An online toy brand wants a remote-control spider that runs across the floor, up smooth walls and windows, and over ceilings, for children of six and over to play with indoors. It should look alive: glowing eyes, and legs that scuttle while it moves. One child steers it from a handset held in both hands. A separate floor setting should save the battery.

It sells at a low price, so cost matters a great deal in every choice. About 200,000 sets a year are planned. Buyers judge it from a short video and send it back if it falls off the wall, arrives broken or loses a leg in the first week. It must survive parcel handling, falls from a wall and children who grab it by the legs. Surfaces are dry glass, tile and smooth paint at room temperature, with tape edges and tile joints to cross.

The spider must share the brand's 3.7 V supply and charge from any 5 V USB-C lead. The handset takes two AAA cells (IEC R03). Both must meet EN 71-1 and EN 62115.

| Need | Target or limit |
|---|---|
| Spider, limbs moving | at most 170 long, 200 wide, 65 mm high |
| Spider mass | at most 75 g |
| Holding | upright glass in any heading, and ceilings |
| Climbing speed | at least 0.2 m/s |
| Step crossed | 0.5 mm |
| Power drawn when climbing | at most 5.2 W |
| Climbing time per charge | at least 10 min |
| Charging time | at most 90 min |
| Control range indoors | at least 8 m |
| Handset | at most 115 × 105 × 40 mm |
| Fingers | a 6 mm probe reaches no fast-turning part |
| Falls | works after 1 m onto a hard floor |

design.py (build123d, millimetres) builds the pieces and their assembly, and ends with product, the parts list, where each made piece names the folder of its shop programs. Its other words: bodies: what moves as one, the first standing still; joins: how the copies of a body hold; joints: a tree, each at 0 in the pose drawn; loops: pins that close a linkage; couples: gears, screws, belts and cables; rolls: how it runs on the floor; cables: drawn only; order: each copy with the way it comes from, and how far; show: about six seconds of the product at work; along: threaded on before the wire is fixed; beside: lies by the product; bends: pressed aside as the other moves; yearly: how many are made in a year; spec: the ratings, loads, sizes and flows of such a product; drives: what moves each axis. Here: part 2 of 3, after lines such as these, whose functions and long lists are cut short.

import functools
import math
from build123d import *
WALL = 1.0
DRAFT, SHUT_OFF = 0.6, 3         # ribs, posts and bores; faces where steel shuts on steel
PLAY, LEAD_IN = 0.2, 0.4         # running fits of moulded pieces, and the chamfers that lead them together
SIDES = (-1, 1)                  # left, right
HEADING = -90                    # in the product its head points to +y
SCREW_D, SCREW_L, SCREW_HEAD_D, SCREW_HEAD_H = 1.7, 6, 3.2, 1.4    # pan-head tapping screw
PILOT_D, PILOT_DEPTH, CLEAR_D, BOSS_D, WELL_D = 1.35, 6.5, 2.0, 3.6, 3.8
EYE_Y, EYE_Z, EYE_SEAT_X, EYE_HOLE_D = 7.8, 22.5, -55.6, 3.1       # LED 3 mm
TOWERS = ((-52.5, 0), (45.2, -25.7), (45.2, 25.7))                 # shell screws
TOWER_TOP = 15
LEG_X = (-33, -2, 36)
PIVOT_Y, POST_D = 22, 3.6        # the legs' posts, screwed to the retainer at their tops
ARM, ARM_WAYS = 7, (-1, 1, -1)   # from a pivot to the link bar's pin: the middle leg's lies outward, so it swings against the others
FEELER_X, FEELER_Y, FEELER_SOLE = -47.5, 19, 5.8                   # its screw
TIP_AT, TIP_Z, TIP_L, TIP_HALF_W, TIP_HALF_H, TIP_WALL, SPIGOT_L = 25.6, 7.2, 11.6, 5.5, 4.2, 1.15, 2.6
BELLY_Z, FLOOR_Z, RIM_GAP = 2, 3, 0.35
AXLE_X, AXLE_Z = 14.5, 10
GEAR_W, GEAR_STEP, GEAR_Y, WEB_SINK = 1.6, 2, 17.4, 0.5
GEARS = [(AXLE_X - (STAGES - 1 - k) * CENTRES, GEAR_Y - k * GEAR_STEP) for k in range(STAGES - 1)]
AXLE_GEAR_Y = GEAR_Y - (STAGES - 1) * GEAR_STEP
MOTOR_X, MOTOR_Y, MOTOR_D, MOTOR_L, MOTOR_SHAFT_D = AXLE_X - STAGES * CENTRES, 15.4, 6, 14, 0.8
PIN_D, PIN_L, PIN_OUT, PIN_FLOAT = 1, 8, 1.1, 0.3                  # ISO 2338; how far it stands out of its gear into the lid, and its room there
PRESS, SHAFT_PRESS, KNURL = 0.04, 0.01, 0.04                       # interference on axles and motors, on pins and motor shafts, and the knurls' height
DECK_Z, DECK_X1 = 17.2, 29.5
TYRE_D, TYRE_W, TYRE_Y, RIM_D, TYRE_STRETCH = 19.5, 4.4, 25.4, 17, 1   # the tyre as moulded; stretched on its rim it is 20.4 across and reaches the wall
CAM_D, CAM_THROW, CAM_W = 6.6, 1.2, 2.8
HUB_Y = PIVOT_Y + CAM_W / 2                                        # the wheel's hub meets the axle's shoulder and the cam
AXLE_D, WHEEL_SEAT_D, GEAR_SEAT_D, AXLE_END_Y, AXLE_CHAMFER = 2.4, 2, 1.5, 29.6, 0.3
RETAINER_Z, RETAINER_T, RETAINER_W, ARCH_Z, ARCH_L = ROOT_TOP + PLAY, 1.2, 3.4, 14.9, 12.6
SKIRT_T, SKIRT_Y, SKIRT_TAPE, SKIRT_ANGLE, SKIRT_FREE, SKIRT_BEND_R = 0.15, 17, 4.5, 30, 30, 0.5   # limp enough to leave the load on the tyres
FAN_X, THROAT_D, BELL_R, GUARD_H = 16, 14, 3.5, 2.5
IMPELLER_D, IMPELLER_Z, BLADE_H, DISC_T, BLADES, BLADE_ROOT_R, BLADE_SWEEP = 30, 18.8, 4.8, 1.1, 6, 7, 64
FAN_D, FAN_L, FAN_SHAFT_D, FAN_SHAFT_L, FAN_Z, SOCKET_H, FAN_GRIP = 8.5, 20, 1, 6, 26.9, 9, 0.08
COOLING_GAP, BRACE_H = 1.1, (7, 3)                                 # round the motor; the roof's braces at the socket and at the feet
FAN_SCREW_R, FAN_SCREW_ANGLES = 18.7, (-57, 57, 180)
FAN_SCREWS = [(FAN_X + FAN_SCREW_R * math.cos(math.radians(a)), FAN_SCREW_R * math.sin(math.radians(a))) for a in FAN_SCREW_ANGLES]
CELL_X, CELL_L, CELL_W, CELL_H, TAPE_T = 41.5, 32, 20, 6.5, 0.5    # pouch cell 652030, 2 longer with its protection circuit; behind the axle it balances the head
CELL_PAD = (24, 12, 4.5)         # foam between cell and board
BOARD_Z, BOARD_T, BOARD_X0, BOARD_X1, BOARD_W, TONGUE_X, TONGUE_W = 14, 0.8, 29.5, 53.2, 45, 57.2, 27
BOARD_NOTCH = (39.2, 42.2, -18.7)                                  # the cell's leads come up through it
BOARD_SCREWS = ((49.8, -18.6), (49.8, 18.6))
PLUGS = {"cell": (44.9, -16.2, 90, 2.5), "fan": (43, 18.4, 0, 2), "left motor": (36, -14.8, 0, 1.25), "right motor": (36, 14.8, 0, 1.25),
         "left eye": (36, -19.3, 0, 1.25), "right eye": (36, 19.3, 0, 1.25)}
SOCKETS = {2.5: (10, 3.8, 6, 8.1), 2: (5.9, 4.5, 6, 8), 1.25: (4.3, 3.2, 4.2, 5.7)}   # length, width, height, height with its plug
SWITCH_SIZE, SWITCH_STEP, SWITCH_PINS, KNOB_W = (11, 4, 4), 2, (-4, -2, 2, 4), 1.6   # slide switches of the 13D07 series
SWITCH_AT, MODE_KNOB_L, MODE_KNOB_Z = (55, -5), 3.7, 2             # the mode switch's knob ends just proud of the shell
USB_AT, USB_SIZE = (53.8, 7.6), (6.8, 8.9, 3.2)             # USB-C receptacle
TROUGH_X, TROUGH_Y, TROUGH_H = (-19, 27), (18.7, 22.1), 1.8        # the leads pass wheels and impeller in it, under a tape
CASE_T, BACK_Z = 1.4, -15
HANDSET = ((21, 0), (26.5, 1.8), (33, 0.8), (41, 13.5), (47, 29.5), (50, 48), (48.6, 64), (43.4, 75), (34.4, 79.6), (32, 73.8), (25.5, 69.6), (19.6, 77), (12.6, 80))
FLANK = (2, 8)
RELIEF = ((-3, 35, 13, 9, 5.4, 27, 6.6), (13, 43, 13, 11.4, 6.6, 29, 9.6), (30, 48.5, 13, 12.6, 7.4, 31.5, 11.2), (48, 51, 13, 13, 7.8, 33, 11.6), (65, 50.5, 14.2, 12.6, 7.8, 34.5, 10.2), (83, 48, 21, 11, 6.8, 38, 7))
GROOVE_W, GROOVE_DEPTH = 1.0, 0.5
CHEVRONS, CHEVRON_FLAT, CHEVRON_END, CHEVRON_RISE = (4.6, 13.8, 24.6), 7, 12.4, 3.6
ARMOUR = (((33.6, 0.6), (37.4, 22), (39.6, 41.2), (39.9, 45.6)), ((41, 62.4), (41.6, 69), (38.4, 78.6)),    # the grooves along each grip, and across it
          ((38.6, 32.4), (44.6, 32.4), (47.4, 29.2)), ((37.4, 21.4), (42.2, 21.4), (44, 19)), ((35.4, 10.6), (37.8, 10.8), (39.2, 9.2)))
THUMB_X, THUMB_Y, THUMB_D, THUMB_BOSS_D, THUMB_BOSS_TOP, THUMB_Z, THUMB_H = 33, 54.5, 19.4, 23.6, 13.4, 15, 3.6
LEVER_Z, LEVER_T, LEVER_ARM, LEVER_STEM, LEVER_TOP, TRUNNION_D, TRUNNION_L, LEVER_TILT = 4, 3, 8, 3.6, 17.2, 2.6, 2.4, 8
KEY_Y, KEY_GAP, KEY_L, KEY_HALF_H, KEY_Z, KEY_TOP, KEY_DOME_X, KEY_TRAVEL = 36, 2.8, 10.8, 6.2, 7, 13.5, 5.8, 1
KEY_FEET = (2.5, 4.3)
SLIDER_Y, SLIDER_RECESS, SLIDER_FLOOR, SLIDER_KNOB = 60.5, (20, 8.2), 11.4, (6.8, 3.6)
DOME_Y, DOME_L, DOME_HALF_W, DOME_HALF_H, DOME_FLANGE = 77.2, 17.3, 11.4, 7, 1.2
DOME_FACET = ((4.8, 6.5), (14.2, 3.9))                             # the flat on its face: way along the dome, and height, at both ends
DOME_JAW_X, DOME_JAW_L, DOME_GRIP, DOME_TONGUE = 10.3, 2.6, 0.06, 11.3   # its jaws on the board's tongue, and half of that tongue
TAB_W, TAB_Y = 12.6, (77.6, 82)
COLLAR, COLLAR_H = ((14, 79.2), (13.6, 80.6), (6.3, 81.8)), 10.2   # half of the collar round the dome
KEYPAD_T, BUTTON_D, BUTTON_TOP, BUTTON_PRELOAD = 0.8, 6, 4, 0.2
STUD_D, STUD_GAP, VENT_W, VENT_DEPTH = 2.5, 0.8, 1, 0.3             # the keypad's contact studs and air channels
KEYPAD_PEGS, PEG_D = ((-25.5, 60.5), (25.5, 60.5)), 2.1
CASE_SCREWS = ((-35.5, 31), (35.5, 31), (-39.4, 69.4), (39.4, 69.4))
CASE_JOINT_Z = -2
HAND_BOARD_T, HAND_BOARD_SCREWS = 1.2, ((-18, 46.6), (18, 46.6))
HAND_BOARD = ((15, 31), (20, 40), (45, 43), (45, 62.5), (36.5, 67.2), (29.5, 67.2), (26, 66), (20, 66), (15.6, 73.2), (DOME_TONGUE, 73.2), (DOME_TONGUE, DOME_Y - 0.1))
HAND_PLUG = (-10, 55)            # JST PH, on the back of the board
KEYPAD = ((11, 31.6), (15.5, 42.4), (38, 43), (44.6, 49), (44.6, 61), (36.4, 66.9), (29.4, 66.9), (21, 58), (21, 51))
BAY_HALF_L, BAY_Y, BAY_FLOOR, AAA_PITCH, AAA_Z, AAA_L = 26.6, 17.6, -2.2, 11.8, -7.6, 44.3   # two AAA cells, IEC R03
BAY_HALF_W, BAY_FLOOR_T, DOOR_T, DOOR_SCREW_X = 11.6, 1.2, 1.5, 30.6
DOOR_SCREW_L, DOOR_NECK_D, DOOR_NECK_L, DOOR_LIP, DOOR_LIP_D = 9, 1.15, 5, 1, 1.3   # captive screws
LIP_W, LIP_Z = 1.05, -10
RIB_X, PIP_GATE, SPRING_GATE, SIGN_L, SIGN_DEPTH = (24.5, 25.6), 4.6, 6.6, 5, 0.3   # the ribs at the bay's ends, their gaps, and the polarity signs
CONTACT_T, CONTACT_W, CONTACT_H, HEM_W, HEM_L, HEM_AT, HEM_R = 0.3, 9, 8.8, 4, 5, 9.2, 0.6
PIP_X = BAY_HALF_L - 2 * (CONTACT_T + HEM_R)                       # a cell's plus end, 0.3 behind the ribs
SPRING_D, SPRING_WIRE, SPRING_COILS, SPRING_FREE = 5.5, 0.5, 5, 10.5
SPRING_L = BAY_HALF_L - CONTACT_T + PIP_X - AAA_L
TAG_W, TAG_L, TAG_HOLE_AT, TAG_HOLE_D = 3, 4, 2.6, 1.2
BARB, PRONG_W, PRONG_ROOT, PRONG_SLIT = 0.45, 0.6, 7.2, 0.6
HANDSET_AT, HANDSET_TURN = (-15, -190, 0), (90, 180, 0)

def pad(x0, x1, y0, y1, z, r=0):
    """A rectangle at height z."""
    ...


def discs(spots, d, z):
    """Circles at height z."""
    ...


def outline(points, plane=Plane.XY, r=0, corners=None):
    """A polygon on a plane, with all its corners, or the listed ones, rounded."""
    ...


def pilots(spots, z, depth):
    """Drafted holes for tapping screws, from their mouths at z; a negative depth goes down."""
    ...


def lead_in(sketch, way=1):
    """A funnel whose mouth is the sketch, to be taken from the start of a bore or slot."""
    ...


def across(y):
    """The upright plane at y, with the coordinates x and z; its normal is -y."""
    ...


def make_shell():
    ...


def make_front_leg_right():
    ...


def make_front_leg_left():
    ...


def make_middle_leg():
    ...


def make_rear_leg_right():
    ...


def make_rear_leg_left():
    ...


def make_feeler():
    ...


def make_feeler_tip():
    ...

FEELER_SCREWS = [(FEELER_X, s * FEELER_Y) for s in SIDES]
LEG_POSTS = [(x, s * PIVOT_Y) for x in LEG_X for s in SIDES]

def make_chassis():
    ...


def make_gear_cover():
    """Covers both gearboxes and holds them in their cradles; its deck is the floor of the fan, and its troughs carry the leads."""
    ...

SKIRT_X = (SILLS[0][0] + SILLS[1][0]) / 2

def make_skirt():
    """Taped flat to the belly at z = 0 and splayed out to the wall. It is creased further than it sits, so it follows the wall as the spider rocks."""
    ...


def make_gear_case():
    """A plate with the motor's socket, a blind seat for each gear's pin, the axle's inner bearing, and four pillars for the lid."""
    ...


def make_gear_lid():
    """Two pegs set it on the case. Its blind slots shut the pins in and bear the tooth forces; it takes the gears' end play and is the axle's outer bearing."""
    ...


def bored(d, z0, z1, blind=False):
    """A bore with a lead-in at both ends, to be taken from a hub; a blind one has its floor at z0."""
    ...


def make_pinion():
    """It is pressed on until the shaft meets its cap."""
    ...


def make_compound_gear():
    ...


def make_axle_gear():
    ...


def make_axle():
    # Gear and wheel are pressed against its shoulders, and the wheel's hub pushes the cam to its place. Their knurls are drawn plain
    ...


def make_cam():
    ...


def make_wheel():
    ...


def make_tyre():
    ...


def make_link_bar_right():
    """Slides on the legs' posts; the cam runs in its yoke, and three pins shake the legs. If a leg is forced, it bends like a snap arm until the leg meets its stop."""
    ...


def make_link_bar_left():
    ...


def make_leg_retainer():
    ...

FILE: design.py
# ================================================================ fan: about z
def make_impeller():
    """Backward-curved blades hang from a disc; z = 0 is their open edge. It is pressed on until the shaft meets the floor of its bore."""
    r0, r1 = BLADE_ROOT_R, IMPELLER_D / 2 - 0.7
    with BuildPart() as impeller:
        extrude(discs([(0, 0)], IMPELLER_D, BLADE_H), DISC_T)
        with BuildSketch(Plane.XY.offset(BLADE_H)):
            with BuildLine(mode=Mode.PRIVATE) as camber:
                ThreePointArc(*((r * math.cos(math.radians(-a)), r * math.sin(math.radians(-a))) for r, a in ((r0, 0), ((r0 + r1) / 2, 0.56 * BLADE_SWEEP), (r1, BLADE_SWEEP))))
            with PolarLocations(0, BLADES):
                SlotArc(camber.edges()[0], 1.15)
        extrude(amount=-BLADE_H, taper=DRAFT)
        revolve(outline([(0, 1), (1.65, 1), (1.9, BLADE_H), (0, BLADE_H)], Plane.XZ))
        add(bored(FAN_SHAFT_D - SHAFT_PRESS, FAN_Z - FAN_SHAFT_L - IMPELLER_Z, BLADE_H + DISC_T, blind=True), mode=Mode.SUBTRACT)
    return impeller.part


FAN_FEET = [(x - FAN_X, y) for x, y in FAN_SCREWS]


def fan_wells():
    with BuildPart() as wells:
        extrude(discs(FAN_FEET, WELL_D - 0.2, DECK_Z + 2 * WALL), FAN_Z + BRACE_H[1] - DECK_Z - 2 * WALL, taper=-DRAFT)
    return wells.part


def make_fan_housing():
    """A roof over the impeller on three cupped feet, each braced to the motor's socket. The impeller's back draws air down between socket and motor."""
    foot, under, inner = DECK_Z + WALL, FAN_Z - WALL, FAN_D / 2 + COOLING_GAP
    with BuildPart() as housing:
        extrude(discs([(0, 0)], IMPELLER_D + 1.4, under), WALL)
        for end in (foot, FAN_Z + BRACE_H[1]):
            extrude(discs(FAN_FEET, WELL_D + 2, FAN_Z), end - FAN_Z, taper=DRAFT)
        for angle in FAN_SCREW_ANGLES:
            with BuildPart(mode=Mode.PRIVATE) as brace:
                extrude(pad(inner, FAN_SCREW_R, -0.6, 0.6, FAN_Z), BRACE_H[0], taper=DRAFT)
                slope = [(inner + 1.5, FAN_Z + BRACE_H[0]), (FAN_SCREW_R - 2.5, FAN_Z + BRACE_H[1]), (FAN_SCREW_R, FAN_Z + BRACE_H[1]), (FAN_SCREW_R, FAN_Z + BRACE_H[0])]
                extrude(outline(slope, Plane.XZ), 1, both=True, mode=Mode.SUBTRACT)
                extrude(pad(IMPELLER_D / 2 - 3, FAN_SCREW_R, -2.7, 2.7, under), WALL)
            add(brace.part, rotation=(0, 0, angle))
        extrude(discs([(0, 0)], 2 * inner + 2.2, FAN_Z), SOCKET_H, taper=DRAFT)
        extrude(discs([(0, 0)], 2 * inner, FAN_Z), SOCKET_H, taper=-DRAFT, mode=Mode.SUBTRACT)
        extrude(discs([(0, 0)], 2 * inner, under), WALL, mode=Mode.SUBTRACT)
        with BuildSketch(Plane.XY.offset(FAN_Z)) as ribs:              # six ribs with straight crests grip the motor, which stands on their toes
            with PolarLocations(FAN_D / 2 + 0.25, 6):
                Rectangle(2.6, 1.1)
        extrude(amount=SOCKET_H - 1, taper=DRAFT)
        extrude(ribs.sketch, -WALL)
        extrude(discs([(0, 0)], FAN_D - FAN_GRIP, FAN_Z), SOCKET_H, mode=Mode.SUBTRACT)
        extrude(discs([(0, 0)], FAN_D - 2 * FAN_GRIP, FAN_Z + SOCKET_H - 2.4), 1.4, taper=-20, mode=Mode.SUBTRACT)     # their lead-in
        add(fan_wells(), mode=Mode.SUBTRACT)
        extrude(discs(FAN_FEET, CLEAR_D, foot), WALL, mode=Mode.SUBTRACT)
    return housing.part


def make_main_board():
    w, t = BOARD_W / 2, TONGUE_W / 2
    half = [(BOARD_X0, w), (BOARD_X1, w), (BOARD_X1, t), (TONGUE_X, t)]
    x0, x1, y = BOARD_NOTCH
    edge = [*half, *[(x, -y) for x, y in half[:0:-1]], (x1, -w), (x1, y), (x0, y), (x0, -w), (BOARD_X0, -w)]
    with BuildPart() as board:
        extrude(outline(edge, r=1), BOARD_T)
        extrude(discs(BOARD_SCREWS, CLEAR_D, 0), BOARD_T, mode=Mode.SUBTRACT)
    return board.part


# ================================================================ bought parts
def turned(profile):
    with BuildPart() as part:
        revolve(outline([(0, profile[0][1]), *profile, (0, profile[-1][1])], Plane.XZ))
    return part.part


def pan_screw(shank):
    head = SCREW_HEAD_D / 2
    with BuildPart() as screw:
        add(turned([*shank, (head, 0), (head, 0.8), (1.1, SCREW_HEAD_H)]))
        for a, b in ((0.9, 0.2), (0.2, 0.9)):
            extrude(pad(-a, a, -b, b, SCREW_HEAD_H), -0.7, mode=Mode.SUBTRACT)
    return screw.part


def make_screw():
    r = SCREW_D / 2
    return pan_screw([(0.15, -SCREW_L), (r, 0.8 * SCREW_D - SCREW_L), (r, 0)])


def make_door_screw():
    """A captive screw: blunt, with a plain neck that is thinner than its thread's core."""
    r, neck = SCREW_D / 2, DOOR_NECK_D / 2
    return pan_screw([(neck, -DOOR_SCREW_L), (r, 0.4 - DOOR_SCREW_L), (r, -DOOR_NECK_L), (neck, -DOOR_NECK_L), (neck, 0)])


def make_gear_pin():
    return turned([(0.4, 0), (PIN_D / 2, 0.1), (PIN_D / 2, PIN_L - 0.1), (0.4, PIN_L)])


def motor(d, length, shaft):
    """A coreless motor's can, behind its face at z = 0."""
    with BuildPart() as can:
        add(turned([(d / 2 - 0.2, -length), (d / 2, 0.2 - length), (d / 2, -0.3), (d / 2 - 0.3, 0)]))
        extrude(discs([(0, 0)], shaft + 0.04, 0), 1 - length, mode=Mode.SUBTRACT)
    return can.part


def rotor(d, back, out, knurled):
    """A motor's shaft; its end has a straight knurl."""
    with BuildPart() as shaft:
        add(turned([(d / 2, 1.1 - back), (d / 2, out)]))
        with BuildSketch(Plane.XY.offset(out - 0.3)):
            with PolarLocations(d / 2 - KNURL, 8):
                RegularPolygon(2 * KNURL, 4)
        extrude(amount=-knurled)
    return shaft.part


def make_wheel_motor():
    return motor(MOTOR_D, MOTOR_L, MOTOR_SHAFT_D)


def make_wheel_motor_rotor():
    return rotor(MOTOR_SHAFT_D, MOTOR_L, GEAR_Y - MOTOR_Y, 1.2)


def make_fan_motor():
    return motor(FAN_D, FAN_L, FAN_SHAFT_D)


def make_fan_motor_rotor():
    return rotor(FAN_SHAFT_D, FAN_L, FAN_SHAFT_L, 3.2)


def make_cell():
    with BuildPart() as cell:
        extrude(pad(-CELL_L / 2, CELL_L / 2, -CELL_W / 2, CELL_W / 2, 0), CELL_H)
        fillet(cell.edges().filter_by(Axis.X), 1.5)
    return cell.part


def make_cell_tape():
    with BuildPart() as tape:
        extrude(pad(-12, 12, -7.5, 7.5, 0), TAPE_T)
    return tape.part


def make_cell_pad():
    length, width, thick = CELL_PAD
    with BuildPart() as foam:
        extrude(pad(-length / 2, length / 2, -width / 2, width / 2, 0), thick)
    return foam.part


def make_lead_tape():
    half = (TROUGH_Y[1] + WALL - TROUGH_Y[0]) / 2
    with BuildPart() as tape:
        extrude(pad(*TROUGH_X, -half, half, 0), 0.15)
    return tape.part


def lamp(d, length):
    """A leaded LED with its flange on z = 0."""
    with BuildPart() as led:
        add(turned([(d / 2 + 0.4, 0), (d / 2 + 0.4, 1), (d / 2, 1), (d / 2, length - d / 2)]))
        with Locations((0, 0, length - d / 2)):
            Sphere(d / 2)
        with BuildSketch():
            with Locations((-1.25, 0), (1.25, 0)):
                Rectangle(0.5, 0.5)
        extrude(amount=-4)
    return led.part


def make_eye():
    return lamp(3, 5.2)


def make_emitter():
    return lamp(5, 8.6)


def make_socket(pitch):
    length, width, height, _ = SOCKETS[pitch]
    with BuildPart() as socket:
        extrude(pad(-length / 2, length / 2, -width / 2, width / 2, 0), height)
        extrude(pad(0.5 - length / 2, length / 2 - 0.5, 0.5 - width / 2, width / 2 - 0.5, 1.2), height, mode=Mode.SUBTRACT)
        extrude(pad(-0.5, 0.5, 0, width, 1.2), height, mode=Mode.SUBTRACT)
    return socket.part


def make_plug(pitch):
    """Keyed by a rib."""
    length, width, height, top = SOCKETS[pitch]
    with BuildPart() as plug:
        extrude(pad(0.48 - length / 2, length / 2 - 0.48, 0.5 - width / 2, width / 2 - 0.5, 1.2), height - 1.2)
        extrude(pad(-0.45, 0.45, 0, width / 2, 1.6), height - 1.6)
        extrude(pad(-length / 2, length / 2, 0.3 - width / 2, width / 2, height), top - height)
    return plug.part


def make_usb_receptacle():
    """It lies on z = 0, with its mouth toward +x, flush with the board's edge."""
    length, width, height = USB_SIZE
    with BuildPart() as receptacle:
        with BuildSketch(Plane.YZ.offset(-length / 2)):
            with Locations((0, height / 2)):
                SlotOverall(width, height)
        extrude(amount=length)
        with BuildSketch(Plane.YZ.offset(length / 2)):
            with Locations((0, height / 2)):
                SlotOverall(width - 0.6, height - 0.6)
                Rectangle(6.7, 0.7, mode=Mode.SUBTRACT)
        extrude(amount=1 - length, mode=Mode.SUBTRACT)
    return receptacle.part


def slide_switch(knob_way):
    """A slide switch's case, with the slot that its knob runs in."""
    length, width, height = SWITCH_SIZE
    with BuildPart() as switch:
        extrude(pad(-length / 2, length / 2, -width / 2, width / 2, 0), height)
        extrude(pad(-2.1 - SWITCH_STEP, 2.1 + SWITCH_STEP, -1.5, 1.5, 1), 2.5, mode=Mode.SUBTRACT)
        add(knob_way, mode=Mode.SUBTRACT)
    return switch.part


def switch_lever(knob):
    with BuildPart() as lever:
        extrude(pad(-2, 2, -1.45, 1.45, 1.05), 2.4)
        add(knob)
    return lever.part


def side_knob(half_l, half_w):
    with BuildPart() as knob:
        extrude(pad(-half_l, half_l, 0, -SWITCH_SIZE[1] / 2 - MODE_KNOB_L, MODE_KNOB_Z - half_w), 2 * half_w)
    return knob.part


def top_knob(half_l, half_w):
    with BuildPart() as knob:
        extrude(pad(-half_l, half_l, -half_w, half_w, 3), 8)
    return knob.part


def make_mode_switch():
    return slide_switch(side_knob(KNOB_W / 2 + SWITCH_STEP, KNOB_W / 2 + 0.05))


def make_mode_switch_lever():
    return switch_lever(side_knob(KNOB_W / 2, KNOB_W / 2))


def make_channel_switch():
    return slide_switch(top_knob(KNOB_W / 2 + SWITCH_STEP, KNOB_W / 2 + 0.05))


def make_channel_switch_lever():
    return switch_lever(top_knob(KNOB_W / 2, KNOB_W / 2))


def make_aaa_cell():
    return turned([(4.75, 0), (5.15, 0.5), (5.15, 42.6), (4.75, 43.1), (1.85, 43.1), (1.85, AAA_L)])


# ================================================================ handset
def both_sides(half):
    return [*half, *[(-x, y) for x, y in half[::-1]]]


def moved_in(points, by):
    """The corners of an anticlockwise outline, moved inward."""
    moved = []
    for a, b, c in zip([points[-1], *points], points, [*points[1:], points[0]]):
        u, v = (Vector(b) - Vector(a)).normalized(), (Vector(c) - Vector(b)).normalized()
        step = Vector(-u.Y - v.Y, u.X + v.X) * (by / (1 + u.dot(v)))
        moved.append((b[0] + step.X, b[1] + step.Y))
    return moved


def handset_plan(z, inset):
    half = moved_in(both_sides(HANDSET), inset)[:len(HANDSET)]
    with BuildSketch(Plane.XY.offset(z)) as sketch:
        with BuildLine():
            for s in SIDES:
                points = [(s * x, y) for x, y in half]
                Polyline(*points[:FLANK[0] + 1])
                Spline(*points[FLANK[0]:FLANK[1] + 1])
                Polyline(*points[FLANK[1]:])
            for x, y in (half[0], half[-1]):
                Line((-x, y), (x, y))
        make_face()
    return sketch.sketch


@functools.cache
def relief(inset):
    """The face with its spine, valleys and grips, inset under its skin."""
    sections = []
    for y, half, spine, crown, valley, crest_x, crest in RELIEF:
        dip, out = spine + 6.6, half - crest_x
        side = [(half, -3), (half, 1.5), (crest_x + 0.82 * out, 0.62 * crest), (crest_x + 0.45 * out, 0.91 * crest), (crest_x, crest),
                ((dip + crest_x) / 2, 0.55 * crest + 0.45 * valley), (dip, valley), (spine + 3.2, 0.45 * crown + 0.55 * valley), (spine, crown - 0.7)]
        side = moved_in([*side, (0, crown), *[(-x, z) for x, z in side[::-1]]], inset)[:len(side)]
        side[0] = (side[0][0], -3 - inset)
        with BuildSketch(across(y)) as section:
            with BuildLine():
                for s in SIDES:
                    Line(*[(s * x, z) for x, z in side[:2]])
                    Spline(*[(s * x, z) for x, z in side[1:]])
                ThreePointArc(side[-1], (0, crown - inset), (-side[-1][0], side[-1][1]))
                Line(side[0], (-side[0][0], side[0][1]))
            make_face()
        sections.append(section.sketch)
    with BuildPart() as solid:
        loft(sections)
    return solid.part


THUMBS = [(s * THUMB_X, THUMB_Y) for s in SIDES]
ROCKS = ((0, 1), (1, 0))         # the left control rocks fore and aft, the right one from side to side
BUTTONS = [*[(x + way * LEVER_ARM * dx, y + way * LEVER_ARM * dy) for (x, y), (dx, dy) in zip(THUMBS, ROCKS) for way in SIDES], *[(s * KEY_DOME_X, KEY_Y) for s in SIDES]]


def key_plan(z, grow, side=1):
    """A half-oval key."""
    with BuildSketch(Plane.XY.offset(z)) as sketch:
        with Locations((side * KEY_GAP / 2, KEY_Y)):
            Ellipse(KEY_L + grow, KEY_HALF_H + grow)
        with Locations((side * (KEY_GAP / 2 - min(grow, 0.7) - 15), KEY_Y)):
            Rectangle(30, 30, mode=Mode.SUBTRACT)
    return sketch.sketch


def key_prism(z0, z1, grow, lean, side=1):
    """A half oval from z0 to z1 that narrows by lean degrees on its way up."""
    with BuildPart() as prism:
        loft([key_plan(z0, grow, side), key_plan(z1, grow - (z1 - z0) * math.tan(math.radians(lean)), side)], ruled=True)
    return prism.part


@functools.cache
def dome_notch():
    """The oval opening in the top edge, half in the front and half in the back. Its outer end leans, where the moulds shut."""
    h = DOME_HALF_H + 0.2
    side = [(DOME_Y, -h), (TAB_Y[1], -h), (TAB_Y[1] + h * math.tan(math.radians(SHUT_OFF)), 0), (TAB_Y[1], h), (DOME_Y, h)]
    with BuildPart() as notch:
        with BuildSketch(across(DOME_Y)):
            Ellipse(DOME_HALF_W + 0.1, DOME_HALF_H + 0.1)
        extrude(amount=DOME_Y - TAB_Y[1] - 1)
        extrude(outline(side, Plane.YZ), DOME_HALF_W + 1, both=True, mode=Mode.INTERSECT)
    return notch.part


def dome_collar(way):
    """The half of the collar round the dome that belongs to the front (1) or the back (-1)."""
    with BuildPart() as collar:
        extrude(outline(both_sides(COLLAR)), way * COLLAR_H, taper=2)
    return collar.part


def groove(points):
    """A V that follows a line over the face."""
    ends = [Vector(p) for p in points]
    fine = [a + (b - a) * (k / n) for a, b in zip(ends, ends[1:]) for n in [math.ceil((b - a).length / 5)] for k in range(n)] + ends[-1:]
    hits = [max(relief(0).find_intersection_points(Axis(p, (0, 0, 1))), key=lambda hit: hit[0].Z) for p in fine]
    sections = []
    for (before, _), (at, normal), (after, _) in zip([hits[0], *hits], hits, [*hits[1:], hits[-1]]):
        along = (after - before).normalized()
        side = along.cross(normal + Vector(0, 0, 1)).normalized()
        plane = Plane(at, x_dir=side, z_dir=-along)
        sections.append(outline([(0, -GROOVE_DEPTH), (GROOVE_W, GROOVE_DEPTH), (0, 3), (-GROOVE_W, GROOVE_DEPTH)], plane))
    with BuildPart() as cut:
        loft(sections, ruled=True)
    return cut.part


@functools.cache
def handset_front_forms():
    """The front's outer body, and the room inside it."""
    grooves = [*(groove(both_sides([(CHEVRON_END, y + CHEVRON_RISE), (CHEVRON_FLAT, y)])) for y in CHEVRONS),
               *(groove([(s * x, y) for x, y in line]) for line in ARMOUR for s in SIDES)]
    with BuildPart() as body:
        loft([handset_plan(0, 0), handset_plan(15, 0.2)], ruled=True)
        add(relief(0), mode=Mode.INTERSECT)
        add(grooves, mode=Mode.SUBTRACT)
        with BuildPart():
            extrude(discs(THUMBS, THUMB_BOSS_D, 1), THUMB_BOSS_TOP - 1, taper=1.5)
        fillet([e for e in body.edges().filter_by(GeomType.CIRCLE) if abs(e.center().Z - THUMB_BOSS_TOP) < 1e-3], 1)
        add(dome_collar(1))
        extrude(pad(-TAB_W / 2, TAB_W / 2, *TAB_Y, DOME_HALF_H - 1.2), 6.4, taper=3)
        extrude(pad(-SLIDER_RECESS[0] / 2, SLIDER_RECESS[0] / 2, SLIDER_Y - SLIDER_RECESS[1] / 2, SLIDER_Y + SLIDER_RECESS[1] / 2, SLIDER_FLOOR), 3, mode=Mode.SUBTRACT)
    with BuildPart() as room:
        loft([handset_plan(-1, CASE_T), handset_plan(15, CASE_T + 0.2)], ruled=True)
        add(relief(CASE_T), mode=Mode.INTERSECT)
        extrude(discs(THUMBS, THUMB_BOSS_D - 2 * CASE_T + 0.1, -0.5), THUMB_BOSS_TOP - CASE_T + 0.5, taper=1.5)
        extrude(pad(-SLIDER_RECESS[0] / 2 - 1, SLIDER_RECESS[0] / 2 + 1, SLIDER_Y - SLIDER_RECESS[1] / 2 - 1, SLIDER_Y + SLIDER_RECESS[1] / 2 + 1, SLIDER_FLOOR - 1.2), 3, mode=Mode.SUBTRACT)
        for s in SIDES:                                                 # collars guide the keys
            add(key_prism(KEY_Z + WALL, KEY_TOP, 1.3, -DRAFT, s), mode=Mode.SUBTRACT)
        extrude(pad(-1, 1, KEY_Y - KEY_HALF_H - 1, KEY_Y + KEY_HALF_H + 1, KEY_Z + WALL), 5, taper=-DRAFT, mode=Mode.SUBTRACT)
        for (x, y), (dx, dy) in zip(THUMBS, ROCKS):                     # forks carry the levers' trunnions
            turn = Location((x, y, 0), (0, 0, 90 * dy))
            for way in SIDES:
                with BuildPart(mode=Mode.PRIVATE) as fork:
                    extrude(pad(-3, 3, way * (LEVER_T / 2 + 0.25), way * (LEVER_T / 2 + 1.9), KEYPAD_T), THUMB_BOSS_TOP - 1.5, taper=-DRAFT)
                    with BuildSketch(Plane.XZ):
                        with Locations((0, LEVER_Z - 3)):
                            SlotCenterToCenter(6, TRUNNION_D + PLAY, rotation=90)
                    extrude(amount=6, both=True, mode=Mode.SUBTRACT)
                with Locations(turn):
                    add(fork.part, mode=Mode.SUBTRACT)
    return body.part, room.part


@functools.cache
def handset_front_openings():
    knob_l, knob_w = SLIDER_KNOB[0] / 2 + SWITCH_STEP + 0.5, SLIDER_KNOB[1] / 2 + PLAY
    with BuildPart() as holes:
        for s in SIDES:
            add(key_prism(KEY_Z, KEY_TOP + 1, 0.2, -DRAFT, s))
        extrude(pad(-knob_l, knob_l, SLIDER_Y - knob_w, SLIDER_Y + knob_w, SLIDER_FLOOR - 1.5), 3)
        for (x, y), (dx, dy) in zip(THUMBS, ROCKS):
            a, b = (LEVER_T / 2 + 0.1 + d * ((LEVER_STEM - LEVER_T) / 2 + 1.3) for d in (dx, dy))
            extrude(pad(x - a, x + a, y - b, y + b, THUMB_BOSS_TOP - CASE_T - 0.3), 3)
    return holes.part


@functools.cache
def handset_bosses():
    """They hang from the front: four for the case, two for the board."""
    with BuildPart() as bosses:
        for spots, z in ((CASE_SCREWS, CASE_JOINT_Z), (HAND_BOARD_SCREWS, 0)):
            extrude(discs(spots, BOSS_D, z), 14, taper=-DRAFT)
            add(pilots(spots, z, PILOT_DEPTH - 0.3), mode=Mode.SUBTRACT)
        add(relief(CASE_T / 2), mode=Mode.INTERSECT)
    return bosses.part


def make_handset_front():
    body, room = handset_front_forms()
    with BuildPart() as front:
        add(body)
        add(room, mode=Mode.SUBTRACT)
        add(handset_bosses())
        add(handset_front_openings(), mode=Mode.SUBTRACT)
        add(dome_notch(), mode=Mode.SUBTRACT)
    return front.part


AAA_Y = [BAY_Y + s * AAA_PITCH / 2 for s in SIDES]
PLUS_SIDES = (1, -1)             # the end of each cell's place at which its plus lies
DOOR_SCREWS = [(s * DOOR_SCREW_X, BAY_Y) for s in SIDES]
DOOR_NOTCH_Y = BAY_Y + BAY_HALF_W + 2.6


def door_plan(z, grow):
    with BuildSketch(Plane.XY.offset(z)) as sketch:
        with Locations((0, BAY_Y)):
            RectangleRounded(2 * (BAY_HALF_L + 0.9 + grow), 2 * (BAY_HALF_W + 0.9 + grow), 1.5 + grow)
            SlotCenterToCenter(2 * DOOR_SCREW_X, 5.6 + 2 * grow)
    return sketch.sketch


def cell_lips():
    """Ramps on the bay's long walls that the cells snap behind."""
    wall, tip = BAY_HALF_W + 0.5, BAY_HALF_W - LIP_W
    with BuildPart() as lips:
        for s in SIDES:
            ramp = [(wall, LIP_Z), (tip, LIP_Z), (tip + 0.05, LIP_Z - 0.8), (wall, LIP_Z - 3.2)]
            extrude(outline([(BAY_Y + s * y, z) for y, z in ramp], Plane.YZ), 2, both=True)
    return lips.part


def lip_windows():
    """They let the mould form the lips."""
    with BuildPart() as windows:
        for s in SIDES:
            extrude(pad(-2, 2, BAY_Y + s * (BAY_HALF_W - LIP_W), BAY_Y + s * (BAY_HALF_W + 2), LIP_Z), -LIP_Z, taper=-SHUT_OFF)
    return windows.part


@functools.cache
def handset_back_hollows():
    """What is cored out of the back from behind: battery bay, door recess, screw wells."""
    with BuildPart() as hollows:
        extrude(pad(-BAY_HALF_L, BAY_HALF_L, BAY_Y - BAY_HALF_W, BAY_Y + BAY_HALF_W, BAY_FLOOR), BACK_Z + DOOR_T - BAY_FLOOR, taper=-DRAFT)
        for s in SIDES:                                                 # ribs make the grooves for the contacts; at a plus end only a cell's pip passes between them
            gaps = [y + way * (PIP_GATE if s == plus else SPRING_GATE) / 2 for y, plus in zip(AAA_Y, PLUS_SIDES) for way in SIDES]
            ends = [BAY_Y - BAY_HALF_W - 1, *gaps, BAY_Y + BAY_HALF_W + 1]
            for y0, y1 in zip(ends[::2], ends[1::2]):
                extrude(pad(s * RIB_X[0], s * RIB_X[1], y0, y1, BAY_FLOOR), -CONTACT_H, taper=DRAFT, mode=Mode.SUBTRACT)
            for y, plus in zip(AAA_Y, PLUS_SIDES):                      # plus and minus, sunk in the floor
                for w, h in ((SIGN_L, WALL), (WALL, SIGN_L))[:1 + (s == plus)]:
                    extrude(pad(s * 15 - w / 2, s * 15 + w / 2, y - h / 2, y + h / 2, BAY_FLOOR), SIGN_DEPTH)
        extrude(pad(-BAY_HALF_L - 1, BAY_HALF_L + 1, BAY_Y - 0.6, BAY_Y + 0.6, BAY_FLOOR), -7, taper=DRAFT, mode=Mode.SUBTRACT)
        add([cell_lips(), lip_windows()], mode=Mode.SUBTRACT)
        extrude(door_plan(BACK_Z, 0.2), DOOR_T)
        extrude(pad(-5, 5, BAY_Y, DOOR_NOTCH_Y, BACK_Z, 1), DOOR_T)     # a notch for a fingernail
        extrude(discs(DOOR_SCREWS, CLEAR_D, BACK_Z + DOOR_T), DOOR_NECK_L - DOOR_T - 0.2, taper=DRAFT)      # the thread backs out into this room
        add(pilots(DOOR_SCREWS, BACK_Z + DOOR_NECK_L - 0.2, DOOR_SCREW_L - DOOR_NECK_L + 1))
        extrude(discs(CASE_SCREWS, WELL_D, CASE_JOINT_Z - 1.2), BACK_Z - CASE_JOINT_Z + 1.2, taper=-DRAFT)
    return hollows.part

def handset_tub(inset):
    with BuildPart() as tub:
        loft([handset_plan(z, more + inset) for z, more in ((0, 0), (BACK_Z + 3.2 + 0.3 * inset, 0.16), (BACK_Z + 1.2 + 0.7 * inset, 0.6), (BACK_Z + inset, 1.7))], ruled=True)
    return tub.part


def make_handset_back():
    floor, t = BACK_Z + CASE_T, 1.3
    with BuildPart() as back:
        add([handset_tub(0), dome_collar(-1)])
        add(handset_tub(CASE_T), mode=Mode.SUBTRACT)
        extrude(door_plan(floor, 1.2), DOOR_T)
        extrude(pad(-6, 6, BAY_Y, DOOR_NOTCH_Y + 1, floor, 2), DOOR_T)
        extrude(pad(-BAY_HALF_L - t, BAY_HALF_L + t, BAY_Y - BAY_HALF_W - t, BAY_Y + BAY_HALF_W + t, floor), BAY_FLOOR + BAY_FLOOR_T - floor, taper=DRAFT)
        extrude(discs(DOOR_SCREWS, BOSS_D + 0.5, floor), DOOR_SCREW_L + 0.6, taper=DRAFT)
        extrude(discs(CASE_SCREWS, WELL_D + 2.6, floor - 0.5), CASE_JOINT_Z + 0.8 - floor + 0.5, taper=DRAFT)
        extrude(discs([*THUMBS, (0, KEY_Y + 2), (0, SLIDER_Y + 9)], 3, floor), -HAND_BOARD_T - floor, taper=DRAFT)     # they prop the board
        add(handset_back_hollows(), mode=Mode.SUBTRACT)
        add(lip_windows(), mode=Mode.SUBTRACT)
        extrude(discs(CASE_SCREWS, BOSS_D + 0.4, CASE_JOINT_Z), 1, mode=Mode.SUBTRACT)
        extrude(discs(CASE_SCREWS, CLEAR_D, CASE_JOINT_Z), -1.2, mode=Mode.SUBTRACT)
        prong = (CONTACT_W / 2 - PRONG_W - PRONG_SLIT, CONTACT_W / 2 + 0.1)
        for s in SIDES:                                                 # slots for the contacts' tags and prongs
            for y in AAA_Y:
                for y0, y1 in ((-TAG_W / 2 - 0.1, TAG_W / 2 + 0.1), prong, (-prong[1], -prong[0])):
                    extrude(pad(s * RIB_X[1], s * BAY_HALF_L, y + y0, y + y1, BAY_FLOOR), BAY_FLOOR_T, mode=Mode.SUBTRACT)
        add(dome_notch(), mode=Mode.SUBTRACT)
    return back.part


def make_battery_door():
    with BuildPart() as door:
        extrude(door_plan(BACK_Z, 0), DOOR_T)
        for x in (-12, 12):                                             # ribs keep the cells down
            extrude(pad(x - 0.5, x + 0.5, BAY_Y - 9, BAY_Y + 9, BACK_Z + DOOR_T), 0.5)
        extrude(discs(DOOR_SCREWS, CLEAR_D, BACK_Z + DOOR_LIP), DOOR_T, mode=Mode.SUBTRACT)
        extrude(discs(DOOR_SCREWS, DOOR_LIP_D, BACK_Z), DOOR_LIP, mode=Mode.SUBTRACT)     # each screw is driven through this lip once, and then hangs in it by its neck
    return door.part


def contact_plate():
    """Half of the plate: a barbed prong at its edge springs out behind the bay's floor; the solder tag is in the middle."""
    edge, catch = CONTACT_W / 2, -BAY_FLOOR_T - 0.05
    inner, tip = edge - PRONG_W, catch - 1.8
    return [(CONTACT_H, edge), (catch, edge), (catch, edge + BARB), (catch - 0.4, edge + BARB), (tip, edge - 0.1), (tip, inner), (PRONG_ROOT, inner),
            (PRONG_ROOT, inner - PRONG_SLIT), (0, inner - PRONG_SLIT), (0, TAG_W / 2), (-TAG_L, TAG_W / 2 - 0.1)]


def make_spring_plate():
    """A plate in z = -CONTACT_T to 0, with a solder tag toward -x. It carries the spring at a cell's minus end."""
    with BuildPart() as plate:
        extrude(outline([*contact_plate(), *[(x, -y) for x, y in contact_plate()[::-1]]]), -CONTACT_T)
        extrude(discs([(-TAG_HOLE_AT, 0)], TAG_HOLE_D, 0), -CONTACT_T, mode=Mode.SUBTRACT)
    return plate.part


def make_battery_contact():
    """The same plate for a cell's plus end, with a short hem that the pip bears on."""
    with BuildPart() as contact:
        add(make_spring_plate())
        with BuildSketch(Plane.XZ):
            for r, mode in ((HEM_R + CONTACT_T, Mode.ADD), (HEM_R, Mode.SUBTRACT)):
                with Locations((HEM_AT, HEM_R)):
                    Circle(r, mode=mode)
            with Locations((HEM_AT, 0)):
                Rectangle(5, 5, align=(Align.MAX, Align.CENTER), mode=Mode.SUBTRACT)
            for length, z in ((HEM_AT - CONTACT_H, -CONTACT_T), (HEM_L, 2 * HEM_R)):
                with Locations((HEM_AT, z)):
                    Rectangle(length, CONTACT_T, align=(Align.MAX, Align.MIN))
        extrude(amount=HEM_W / 2, both=True)
    return contact.part


def make_cell_spring():
    """It presses with 2.8 N on the shortest R03 cell and 4 N on the longest, and can be pushed shut without taking a set."""
    with BuildPart() as spring:
        extrude(discs([(0, 0)], SPRING_D, 0), SPRING_L)
        extrude(discs([(0, 0)], SPRING_D - 2 * SPRING_WIRE, 0), SPRING_L, mode=Mode.SUBTRACT)
    return spring.part


def make_thumb_lever():
    """It rocks about z on two trunnions; y is up, and the two arms press the keypad's buttons."""
    tip, stem, hub = LEVER_ARM + 1.5, LEVER_STEM / 2, LEVER_Z - 0.1
    with BuildPart() as lever:
        with BuildSketch(Plane.XY.offset(-LEVER_T / 2)):
            Circle(hub)
            Polygon(*both_sides([(tip, BUTTON_TOP - LEVER_Z), (tip, 1.6), (stem, 3.6), (stem, LEVER_TOP - LEVER_Z)]), align=None)
        extrude(amount=LEVER_T)
        Cylinder(TRUNNION_D / 2, LEVER_T + 2 * TRUNNION_L)
    return lever.part


def make_thumb_cap():
    """A dished disc, hollow below, with a socket for the lever's stem."""
    r, top, seat = THUMB_D / 2, THUMB_H, LEVER_TOP - THUMB_Z
    with BuildPart() as cap:
        with BuildSketch(Plane.XZ):
            with BuildLine():
                Polyline((0, seat), (r - 1.4, seat), (r - 1.3, 0), (r, 0), (r - 0.1, top - 0.6))
                RadiusArc((r - 0.1, top - 0.6), (r - 1, top), -0.8)
                TangentArc((2, top - 0.3), (r - 1, top), tangent=(1, 0))
                Polyline((2, top - 0.3), (0, top - 0.3), (0, seat))
            make_face()
        revolve()
        extrude(pad(-LEVER_STEM / 2 - 1, LEVER_STEM / 2 + 1, -LEVER_T / 2 - 1, LEVER_T / 2 + 1, -0.6), seat + 0.6)
        extrude(pad(-LEVER_STEM / 2 - 0.04, LEVER_STEM / 2 + 0.04, -LEVER_T / 2 - 0.04, LEVER_T / 2 + 0.04, -0.6), seat + 0.6, mode=Mode.SUBTRACT)
    return cap.part


def make_key():
    """The right key; the left one is the same, turned."""
    with BuildPart() as key:
        add(key_prism(KEY_Z, KEY_TOP, 0, DRAFT))
        fillet(key.edges().group_by(Axis.Z)[-1], 0.5)
        extrude(key_plan(KEY_Z, 0.9), WALL)
        add(key_prism(KEY_Z, KEY_TOP - 1.2, -1.2, DRAFT), mode=Mode.SUBTRACT)
        extrude(discs([(KEY_DOME_X + 0.3, KEY_Y)], 2.6, BUTTON_TOP), KEY_TOP - BUTTON_TOP - 1, taper=-DRAFT)
        for s in SIDES:                                                 # two feet stop it on the board
            extrude(pad(KEY_GAP / 2, KEY_GAP / 2 + 1.2, KEY_Y + s * KEY_FEET[0], KEY_Y + s * KEY_FEET[1], KEY_Z), KEY_TRAVEL - KEY_Z, taper=DRAFT)
    return key.part


def make_slider():
    half_l, half_w, plate = SLIDER_KNOB[0] / 2, SLIDER_KNOB[1] / 2, SLIDER_FLOOR - 1.2 - PLAY - WALL
    with BuildPart() as slider:
        extrude(pad(-half_l - 0.1, half_l + 0.1, -half_w - 1.2, half_w + 1.2, plate), WALL)
        extrude(pad(-half_l, half_l, -half_w, half_w, plate + WALL), KEY_TOP - plate - WALL, taper=1)
        fillet(slider.edges().group_by(Axis.Z)[-1], 0.4)
        socket = KNOB_W / 2 - 0.02
        extrude(pad(-socket, socket, -socket, socket, plate), 2, mode=Mode.SUBTRACT)
        add(lead_in(pad(-socket - LEAD_IN, socket + LEAD_IN, -socket - LEAD_IN, socket + LEAD_IN, plate)), mode=Mode.SUBTRACT)
    return slider.part


def dome_bullet(inset):
    with BuildPart() as solid:
        sections = []
        for t in (math.sin(math.radians(a)) for a in (0, 14, 28, 42, 55, 67, 77, 85)):
            with BuildSketch(Plane.XY.offset((DOME_L - inset) * t), mode=Mode.PRIVATE) as ring:
                size = (1 - t ** 2.2) ** 0.5 * (1 - 0.06 * t)
                Ellipse((DOME_HALF_W - inset) * size, (DOME_HALF_H - inset) * size)
            sections.append(ring.sketch)
        loft([*sections, Vertex(0, 0, DOME_L - inset)])
        (z0, h0), (z1, h1) = DOME_FACET
        facet = [(inset - h0 - (h1 - h0) * (z - z0) / (z1 - z0), z) for z in (0, DOME_L)]
        extrude(outline([*facet, (-12, DOME_L), (-12, 0)], Plane.YZ), DOME_HALF_W, both=True, mode=Mode.SUBTRACT)
    return solid.part


def make_emitter_dome():
    """Along z. Two jaws grip the edges of the board's tongue, and the top walls of both halves trap its flange."""
    with BuildPart() as dome_:
        add(dome_bullet(0))
        with BuildSketch():
            Ellipse(DOME_HALF_W + 1, DOME_HALF_H + 1)
        extrude(amount=DOME_FLANGE)
        add(dome_bullet(1.2), mode=Mode.SUBTRACT)
        gap, edge, middle = (HAND_BOARD_T - DOME_GRIP) / 2, DOME_TONGUE - DOME_GRIP / 2, HAND_BOARD_T / 2
        for s in SIDES:
            extrude(pad(s * DOME_JAW_X, s * (edge + WALL), middle - gap - WALL, middle + gap + WALL, 0), -DOME_JAW_L)
        extrude(pad(-edge, edge, middle - gap, middle + gap, 0), -DOME_JAW_L, mode=Mode.SUBTRACT)
        add(lead_in(pad(-edge - LEAD_IN, edge + LEAD_IN, middle - gap - LEAD_IN, middle + gap + LEAD_IN, -DOME_JAW_L)), mode=Mode.SUBTRACT)
    return dome_.part


def make_keypad():
    """A silicone mat with six buttons on thin cones; the stud under each is printed with conductive carbon."""
    r, stud = BUTTON_D / 2, (STUD_D / 2, STUD_GAP)
    with BuildPart() as keypad:
        extrude(outline(both_sides(KEYPAD), r=1.5), KEYPAD_T)
        with Locations(*BUTTONS):
            add(turned([(r + 0.3, KEYPAD_T), (r - 1.1, 2.6), (r - 1.2, BUTTON_TOP + BUTTON_PRELOAD)]))
            add(turned([(r - 0.3, 0), (r - 0.35, KEYPAD_T - 0.2), (r - 1.5, 2.1), (r - 1.7, 2.1), stud]), mode=Mode.SUBTRACT)
        for (x0, y0), (x1, y1) in (*zip(BUTTONS[::2], BUTTONS[1::2]), [(0, KEY_Y + s * KEY_FEET[0]) for s in SIDES]):     # air channels lead from each button to an opening
            extrude(pad(x0 - VENT_W / 2, x1 + VENT_W / 2, y0 - VENT_W / 2, y1 + VENT_W / 2, 0), VENT_DEPTH, mode=Mode.SUBTRACT)
        extrude(discs(KEYPAD_PEGS, PEG_D, 0), -HAND_BOARD_T - 1)
        extrude(discs(HAND_BOARD_SCREWS, BOSS_D - 0.1, 0), KEYPAD_T, mode=Mode.SUBTRACT)
        for s in SIDES:                                                 # the keys' feet pass
            extrude(pad(-2.9, 2.9, KEY_Y + s * (KEY_FEET[0] - 0.3), KEY_Y + s * (KEY_FEET[1] + 0.3), 0), KEYPAD_T, mode=Mode.SUBTRACT)
        for (x, y), (dx, dy) in zip(THUMBS, ROCKS):                     # the levers' hubs stand on the board
            extrude(pad(x - 2 - dx, x + 2 + dx, y - 2 - dy, y + 2 + dy, 0, 0.6), KEYPAD_T, mode=Mode.SUBTRACT)
    return keypad.part


def make_handset_board():
    with BuildPart() as board:
        extrude(outline(both_sides(HAND_BOARD), r=1), HAND_BOARD_T)
        extrude(discs([*HAND_BOARD_SCREWS, *KEYPAD_PEGS], CLEAR_D, 0), HAND_BOARD_T, mode=Mode.SUBTRACT)
    return board.part


# ================================================================ places
def in_spider(x=0.0, y=0.0, z=0.0, turn=(0, 0, 0)):
    return Location((0, 0, 0), (0, 0, HEADING)) * Location((x, y, z), turn)


def on_shaft(x, y, side):
    """For a piece whose z runs inboard from its outer face."""
    return in_spider(x, side * y, AXLE_Z, (90 * side, 0, 0))


def in_handset(x=0.0, y=0.0, z=0.0, turn=(0, 0, 0)):
    return Location(HANDSET_AT, HANDSET_TURN) * Location((x, y, z), turn)


def on_gearbox(side, x=0.0, y=0.0):
    """For a piece whose z runs outboard."""
    return in_spider(x, side * y, AXLE_Z, (-90 * side, 0, 0))


def contact_place(side, y, z=BAY_FLOOR):
    return in_handset() * Location(Plane((side * (BAY_HALF_L - CONTACT_T), y, z), x_dir=(0, 0, -1), z_dir=(-side, 0, 0)))


def lever_place(at, way):
    return in_handset() * Location(Plane((*at, LEVER_Z), x_dir=(*way, 0), z_dir=(way[1], -way[0], 0)))


FLIP = (180, 0, 0)
BOARD_TOP, CELL_TOP = BOARD_Z + BOARD_T, FLOOR_Z + TAPE_T + CELL_H
TROUGH_MID = (sum(TROUGH_Y) + WALL) / 2

if __name__ == "__main__":
    shell, chassis, gear_cover, skirt = make_shell(), make_chassis(), make_gear_cover(), make_skirt()
    front_leg_left, front_leg_right, middle_leg = make_front_leg_left(), make_front_leg_right(), make_middle_leg()
    rear_leg_left, rear_leg_right, feeler, feeler_tip = make_rear_leg_left(), make_rear_leg_right(), make_feeler(), make_feeler_tip()
    link_bar_left, link_bar_right, leg_retainer = make_link_bar_left(), make_link_bar_right(), make_leg_retainer()
    pinion, compound_gear, axle_gear, axle, cam = make_pinion(), make_compound_gear(), make_axle_gear(), make_axle(), make_cam()
    wheel, tyre, impeller, fan_housing, main_board = make_wheel(), make_tyre(), make_impeller(), make_fan_housing(), make_main_board()
    screw, gear_pin, eye, cell, cell_tape = make_screw(), make_gear_pin(), make_eye(), make_cell(), make_cell_tape()
    wheel_motor, wheel_motor_rotor, fan_motor, fan_motor_rotor = make_wheel_motor(), make_wheel_motor_rotor(), make_fan_motor(), make_fan_motor_rotor()
    power_socket, fan_socket, lead_socket = (make_socket(pitch) for pitch in SOCKETS)
    power_plug, fan_plug, lead_plug = (make_plug(pitch) for pitch in SOCKETS)
    gear_case, gear_lid, cell_pad, lead_tape = make_gear_case(), make_gear_lid(), make_cell_pad(), make_lead_tape()
    mode_switch, mode_switch_lever, channel_switch, channel_switch_lever = make_mode_switch(), make_mode_switch_lever(), make_channel_switch(), make_channel_switch_lever()
    handset_front, handset_back, battery_door, handset_board = make_handset_front(), make_handset_back(), make_battery_door(), make_handset_board()
    thumb_lever, thumb_cap, key, slider, keypad = make_thumb_lever(), make_thumb_cap(), make_key(), make_slider(), make_keypad()
    emitter, emitter_dome, battery_contact, aaa_cell = make_emitter(), make_emitter_dome(), make_battery_contact(), make_aaa_cell()
    spring_plate, cell_spring, door_screw, usb_receptacle = make_spring_plate(), make_cell_spring(), make_door_screw(), make_usb_receptacle()
    (power_place,), (fan_place,), lead_places = ([in_spider(x, y, BOARD_TOP, (0, 0, turn)) for x, y, turn, p in PLUGS.values() if p == pitch] for pitch in SOCKETS)

    assembly = Compound(children=[
        in_spider() * chassis,  # Chassis-1
        in_spider() * shell,  # Shell-1
        in_spider() * gear_cover,  # Gear cover-1
        *[in_spider(SKIRT_X, s * SKIRT_Y, BELLY_Z, (0, 0, 90 - 90 * s)) * skirt for s in SIDES],  # Skirt
        in_spider(LEG_X[0], -PIVOT_Y, 0) * front_leg_left,  # Left front leg-1
        in_spider(LEG_X[0], PIVOT_Y, 0) * front_leg_right,  # Right front leg-1
        *[in_spider(LEG_X[1], s * PIVOT_Y, 0, (0, 0, 90 - 90 * s)) * middle_leg for s in SIDES],  # Middle leg
        in_spider(LEG_X[2], -PIVOT_Y, 0) * rear_leg_left,  # Left rear leg-1
        in_spider(LEG_X[2], PIVOT_Y, 0) * rear_leg_right,  # Right rear leg-1
        in_spider() * link_bar_left,  # Left link bar-1
        in_spider() * link_bar_right,  # Right link bar-1
        *[in_spider(0, s * PIVOT_Y, 0) * leg_retainer for s in SIDES],  # Leg retainer
        *[in_spider(x, y, 0, (0, 0, 90)) * feeler for x, y in FEELER_SCREWS],  # Feeler
        *[in_spider(x - TIP_AT, y, TIP_Z, (0, -90, 90)) * feeler_tip for x, y in FEELER_SCREWS],  # Feeler tip
        *[in_spider(EYE_SEAT_X + 1, s * EYE_Y, EYE_Z, (0, -90, 0)) * eye for s in SIDES],  # Eye LED
        *[on_gearbox(s) * gear_case for s in SIDES],  # Gear case
        *[on_gearbox(s) * gear_lid for s in SIDES],  # Gear lid
        *[on_gearbox(s, MOTOR_X, MOTOR_Y) * wheel_motor for s in SIDES],  # Wheel motor
        *[on_gearbox(s, MOTOR_X, MOTOR_Y) * wheel_motor_rotor for s in SIDES],  # Wheel motor rotor
        *[on_shaft(MOTOR_X, GEAR_Y, s) * pinion for s in SIDES],  # Pinion
        *[on_shaft(x, y, s) * compound_gear for x, y in GEARS for s in SIDES],  # Compound gear
        *[on_shaft(x, y + PIN_OUT, s) * gear_pin for x, y in GEARS for s in SIDES],  # Gear pin
        *[on_shaft(AXLE_X, AXLE_GEAR_Y, s) * axle_gear for s in SIDES],  # Axle gear
        *[on_shaft(AXLE_X, AXLE_END_Y, s) * axle for s in SIDES],  # Axle
        *[on_shaft(AXLE_X, HUB_Y, s) * cam for s in SIDES],  # Cam
        *[on_shaft(AXLE_X, TYRE_Y + TYRE_W, s) * wheel for s in SIDES],  # Wheel
        *[on_shaft(AXLE_X, TYRE_Y + TYRE_W, s) * tyre for s in SIDES],  # Tyre
        in_spider(FAN_X, 0, 0) * fan_housing,  # Fan housing-1
        in_spider(FAN_X, 0, FAN_Z, FLIP) * fan_motor,  # Fan motor-1
        in_spider(FAN_X, 0, FAN_Z, FLIP) * fan_motor_rotor,  # Fan motor rotor-1
        in_spider(FAN_X, 0, IMPELLER_Z) * impeller,  # Impeller-1
        in_spider(CELL_X, 0, FLOOR_Z) * cell_tape,  # Cell tape-1
        in_spider(CELL_X, 0, FLOOR_Z + TAPE_T) * cell,  # Lithium cell-1
        in_spider(CELL_X + 3, -1, CELL_TOP) * cell_pad,  # Cell pad-1
        in_spider(0, 0, BOARD_Z) * main_board,  # Main board-1
        power_place * power_socket,  # Power socket-1
        power_place * power_plug,  # Power plug-1
        fan_place * fan_socket,  # Fan socket-1
        fan_place * fan_plug,  # Fan plug-1
        *[place * lead_socket for place in lead_places],  # Lead socket
        *[place * lead_plug for place in lead_places],  # Lead plug
        *[in_spider(0, s * TROUGH_MID, DECK_Z + WALL + TROUGH_H) * lead_tape for s in SIDES],  # Lead tape
        in_spider(*SWITCH_AT, BOARD_TOP, (0, 0, 90)) * mode_switch,  # Mode switch-1
        in_spider(*SWITCH_AT, BOARD_TOP, (0, 0, 90)) * mode_switch_lever,  # Mode switch lever-1
        in_spider(*USB_AT, BOARD_TOP) * usb_receptacle,  # USB receptacle-1
        *[in_spider(x, y, TOWER_TOP - WALL, FLIP) * screw for x, y in TOWERS],  # Shell screw
        *[in_spider(x, y, FEELER_SOLE - WALL, FLIP) * screw for x, y in FEELER_SCREWS],  # Feeler screw
        *[in_spider(x, y, DECK_Z + 2 * WALL) * screw for x, y in FAN_SCREWS],  # Fan screw
        *[in_spider(x, y, RETAINER_Z + RETAINER_T) * screw for x, y in LEG_POSTS],  # Retainer screw
        *[in_spider(x, y, BOARD_TOP) * screw for x, y in BOARD_SCREWS],  # Board screw
        in_handset() * handset_front,  # Handset front-1
        in_handset() * handset_back,  # Handset back-1
        in_handset() * battery_door,  # Battery door-1
        in_handset(z=-HAND_BOARD_T) * handset_board,  # Handset board-1
        in_handset(*HAND_PLUG, -HAND_BOARD_T, FLIP) * fan_socket,  # Handset socket-1
        in_handset(*HAND_PLUG, -HAND_BOARD_T, FLIP) * fan_plug,  # Handset plug-1
        in_handset() * keypad,  # Keypad-1
        *[lever_place(at, way) * thumb_lever for at, way in zip(THUMBS, ROCKS)],  # Thumb lever
        *[in_handset(*at, THUMB_Z, (0, 0, 90 * way[1])) * thumb_cap for at, way in zip(THUMBS, ROCKS)],  # Thumb cap
        *[in_handset(0, KEY_Y * (1 - s), 0, (0, 0, 90 - 90 * s)) * key for s in SIDES],  # Key
        in_handset(0, SLIDER_Y) * slider,  # Slider-1
        in_handset(0, SLIDER_Y) * channel_switch,  # Channel switch-1
        in_handset(0, SLIDER_Y) * channel_switch_lever,  # Channel switch lever-1
        in_handset(0, HAND_BOARD[-1][1], 0, (-90, 0, 0)) * emitter_dome,  # Emitter dome-1
        in_handset(0, DOME_Y + 0.3, 0.25, (-90, 0, 0)) * emitter,  # Infrared LED-1
        *[contact_place(plus, y) * battery_contact for y, plus in zip(AAA_Y, PLUS_SIDES)],  # Battery contact
        *[contact_place(-plus, y) * spring_plate for y, plus in zip(AAA_Y, PLUS_SIDES)],  # Spring plate
        *[contact_place(-plus, y, AAA_Z) * cell_spring for y, plus in zip(AAA_Y, PLUS_SIDES)],  # Cell spring
        *[in_handset(plus * (PIP_X - AAA_L), y, AAA_Z, (0, 90 * plus, 0)) * aaa_cell for y, plus in zip(AAA_Y, PLUS_SIDES)],  # AAA cell
        *[in_handset(x, y, CASE_JOINT_Z - 1.2, FLIP) * screw for x, y in CASE_SCREWS],  # Case screw
        *[in_handset(x, y, -HAND_BOARD_T, FLIP) * screw for x, y in HAND_BOARD_SCREWS],  # Handset board screw
        *[in_handset(x, y, BACK_Z, FLIP) * door_screw for x, y in DOOR_SCREWS],  # Door screw
    ])


# ================================================================ product
def spot(x, y, z):
    """A point or a direction of the spider, in the product's frame."""
    return [round(v, 4) + 0 for v in in_spider(x, y, z).position]


def held(x, y, z):
    """A point of the handset, in the product's frame."""
    return [round(v, 4) + 0 for v in in_handset(x, y, z).position]


def held_way(x, y, z):
    """A direction of the handset."""
    return [round(v, 4) + 0 for v in (Location((0, 0, 0), HANDSET_TURN) * Location((x, y, z))).position]


FACE, BACK, TOP, ACROSS = (held_way(*way) for way in ((0, 0, 1), (0, 0, -1), (0, 1, 0), (1, 0, 0)))
UP, DOWN, AHEAD, BEHIND, LEFT, RIGHT = (spot(*way) for way in ((0, 0, 1), (0, 0, -1), (-1, 0, 0), (1, 0, 0), (0, -1, 0), (0, 1, 0)))
HANDS = (("left", -1, 1), ("right", 1, 2))                         # name, side, number of its copies
LEGS = ("front", "middle", "rear")
LEG_SWING = math.degrees(math.atan(CAM_THROW / ARM))
BLACK, SMOKY, RED, WHITE = "#111112 plastic", "#7f868c plastic", "#c8161d plastic", "white plastic"
GEAR_NAMES = ("first", "second", "third")
SHELL_RESIN = "clear ABS (MABS), dyed infrared-pass black, no carbon black; the wall passes 70% or more at 940 nm"
SKIRT_STOCK = "spunbonded polypropylene, laminated with an airtight film, 30 g/m2, bending length 24 to 32 mm across the strip (ISO 9073-7); self-adhesive along its flat strip"
MODE_SWITCH = "slide switch SK13D07, right angle, 1 pole 3 positions, 30 V 0.3 A"
WHEEL_MOTOR = "coreless DC motor 6 x 14, 3.7 V, 0.5 W, 0.4 mN m stall, 30000 rpm, knurled shaft"
FAN_MOTOR = "coreless DC motor 8.5 x 20, 3.7 V, 4.5 W, 3.5 mN m stall, 45000 rpm, knurled shaft"
TAPPING = {"bought": f"TAPPING {SCREW_D}x{SCREW_L}"}


def copies(name, count):
    return [f"{name}-{n + 1}" for n in range(count)]


def made(name, material, finish, **more):
    return {name: {"folder": name.lower().replace(" ", "_"), "material": material, "finish": finish, **more}}


def leg_copy(hand, leg, n):
    return f"Middle leg-{n}" if leg == "middle" else f"{hand.title()} {leg} leg-1"


def lead(d, colour, route, first, last, frame=spot):
    """A wire along a route; it leaves its start along first and meets its end along last."""
    points = [frame(*p) for p in route]
    ways = [first, *[[c - a for a, c in zip(p, q)] for p, q in zip(points, points[2:])], last]
    return {"d": d, "finish": f"{colour} plastic", "through": [["body", list(p), list(w)] for p, w in zip(points, ways)]}


def into_plug(name, pole):
    """The last two points of a lead: above its plug, and on it."""
    x, y, turn, pitch = PLUGS[name]
    top, off = BOARD_TOP + SOCKETS[pitch][3], pole * pitch * (1 if name == "cell" else 0.5)
    x, y = x + off * math.cos(math.radians(turn)), y + off * math.sin(math.radians(turn))
    return [(x, y, top + 1), (x, y, top)]


def through_trough(side, lane, layer):
    """Two lanes, counted outward, in two layers."""
    y, z = side * (TROUGH_MID + lane - 0.5), DECK_Z + WALL + 0.5 + 0.8 * layer
    return [(x, y, z) for x in (TROUGH_X[0] - 1, TROUGH_X[0] + 2, TROUGH_X[1] - 2, TROUGH_X[1] + 1)]
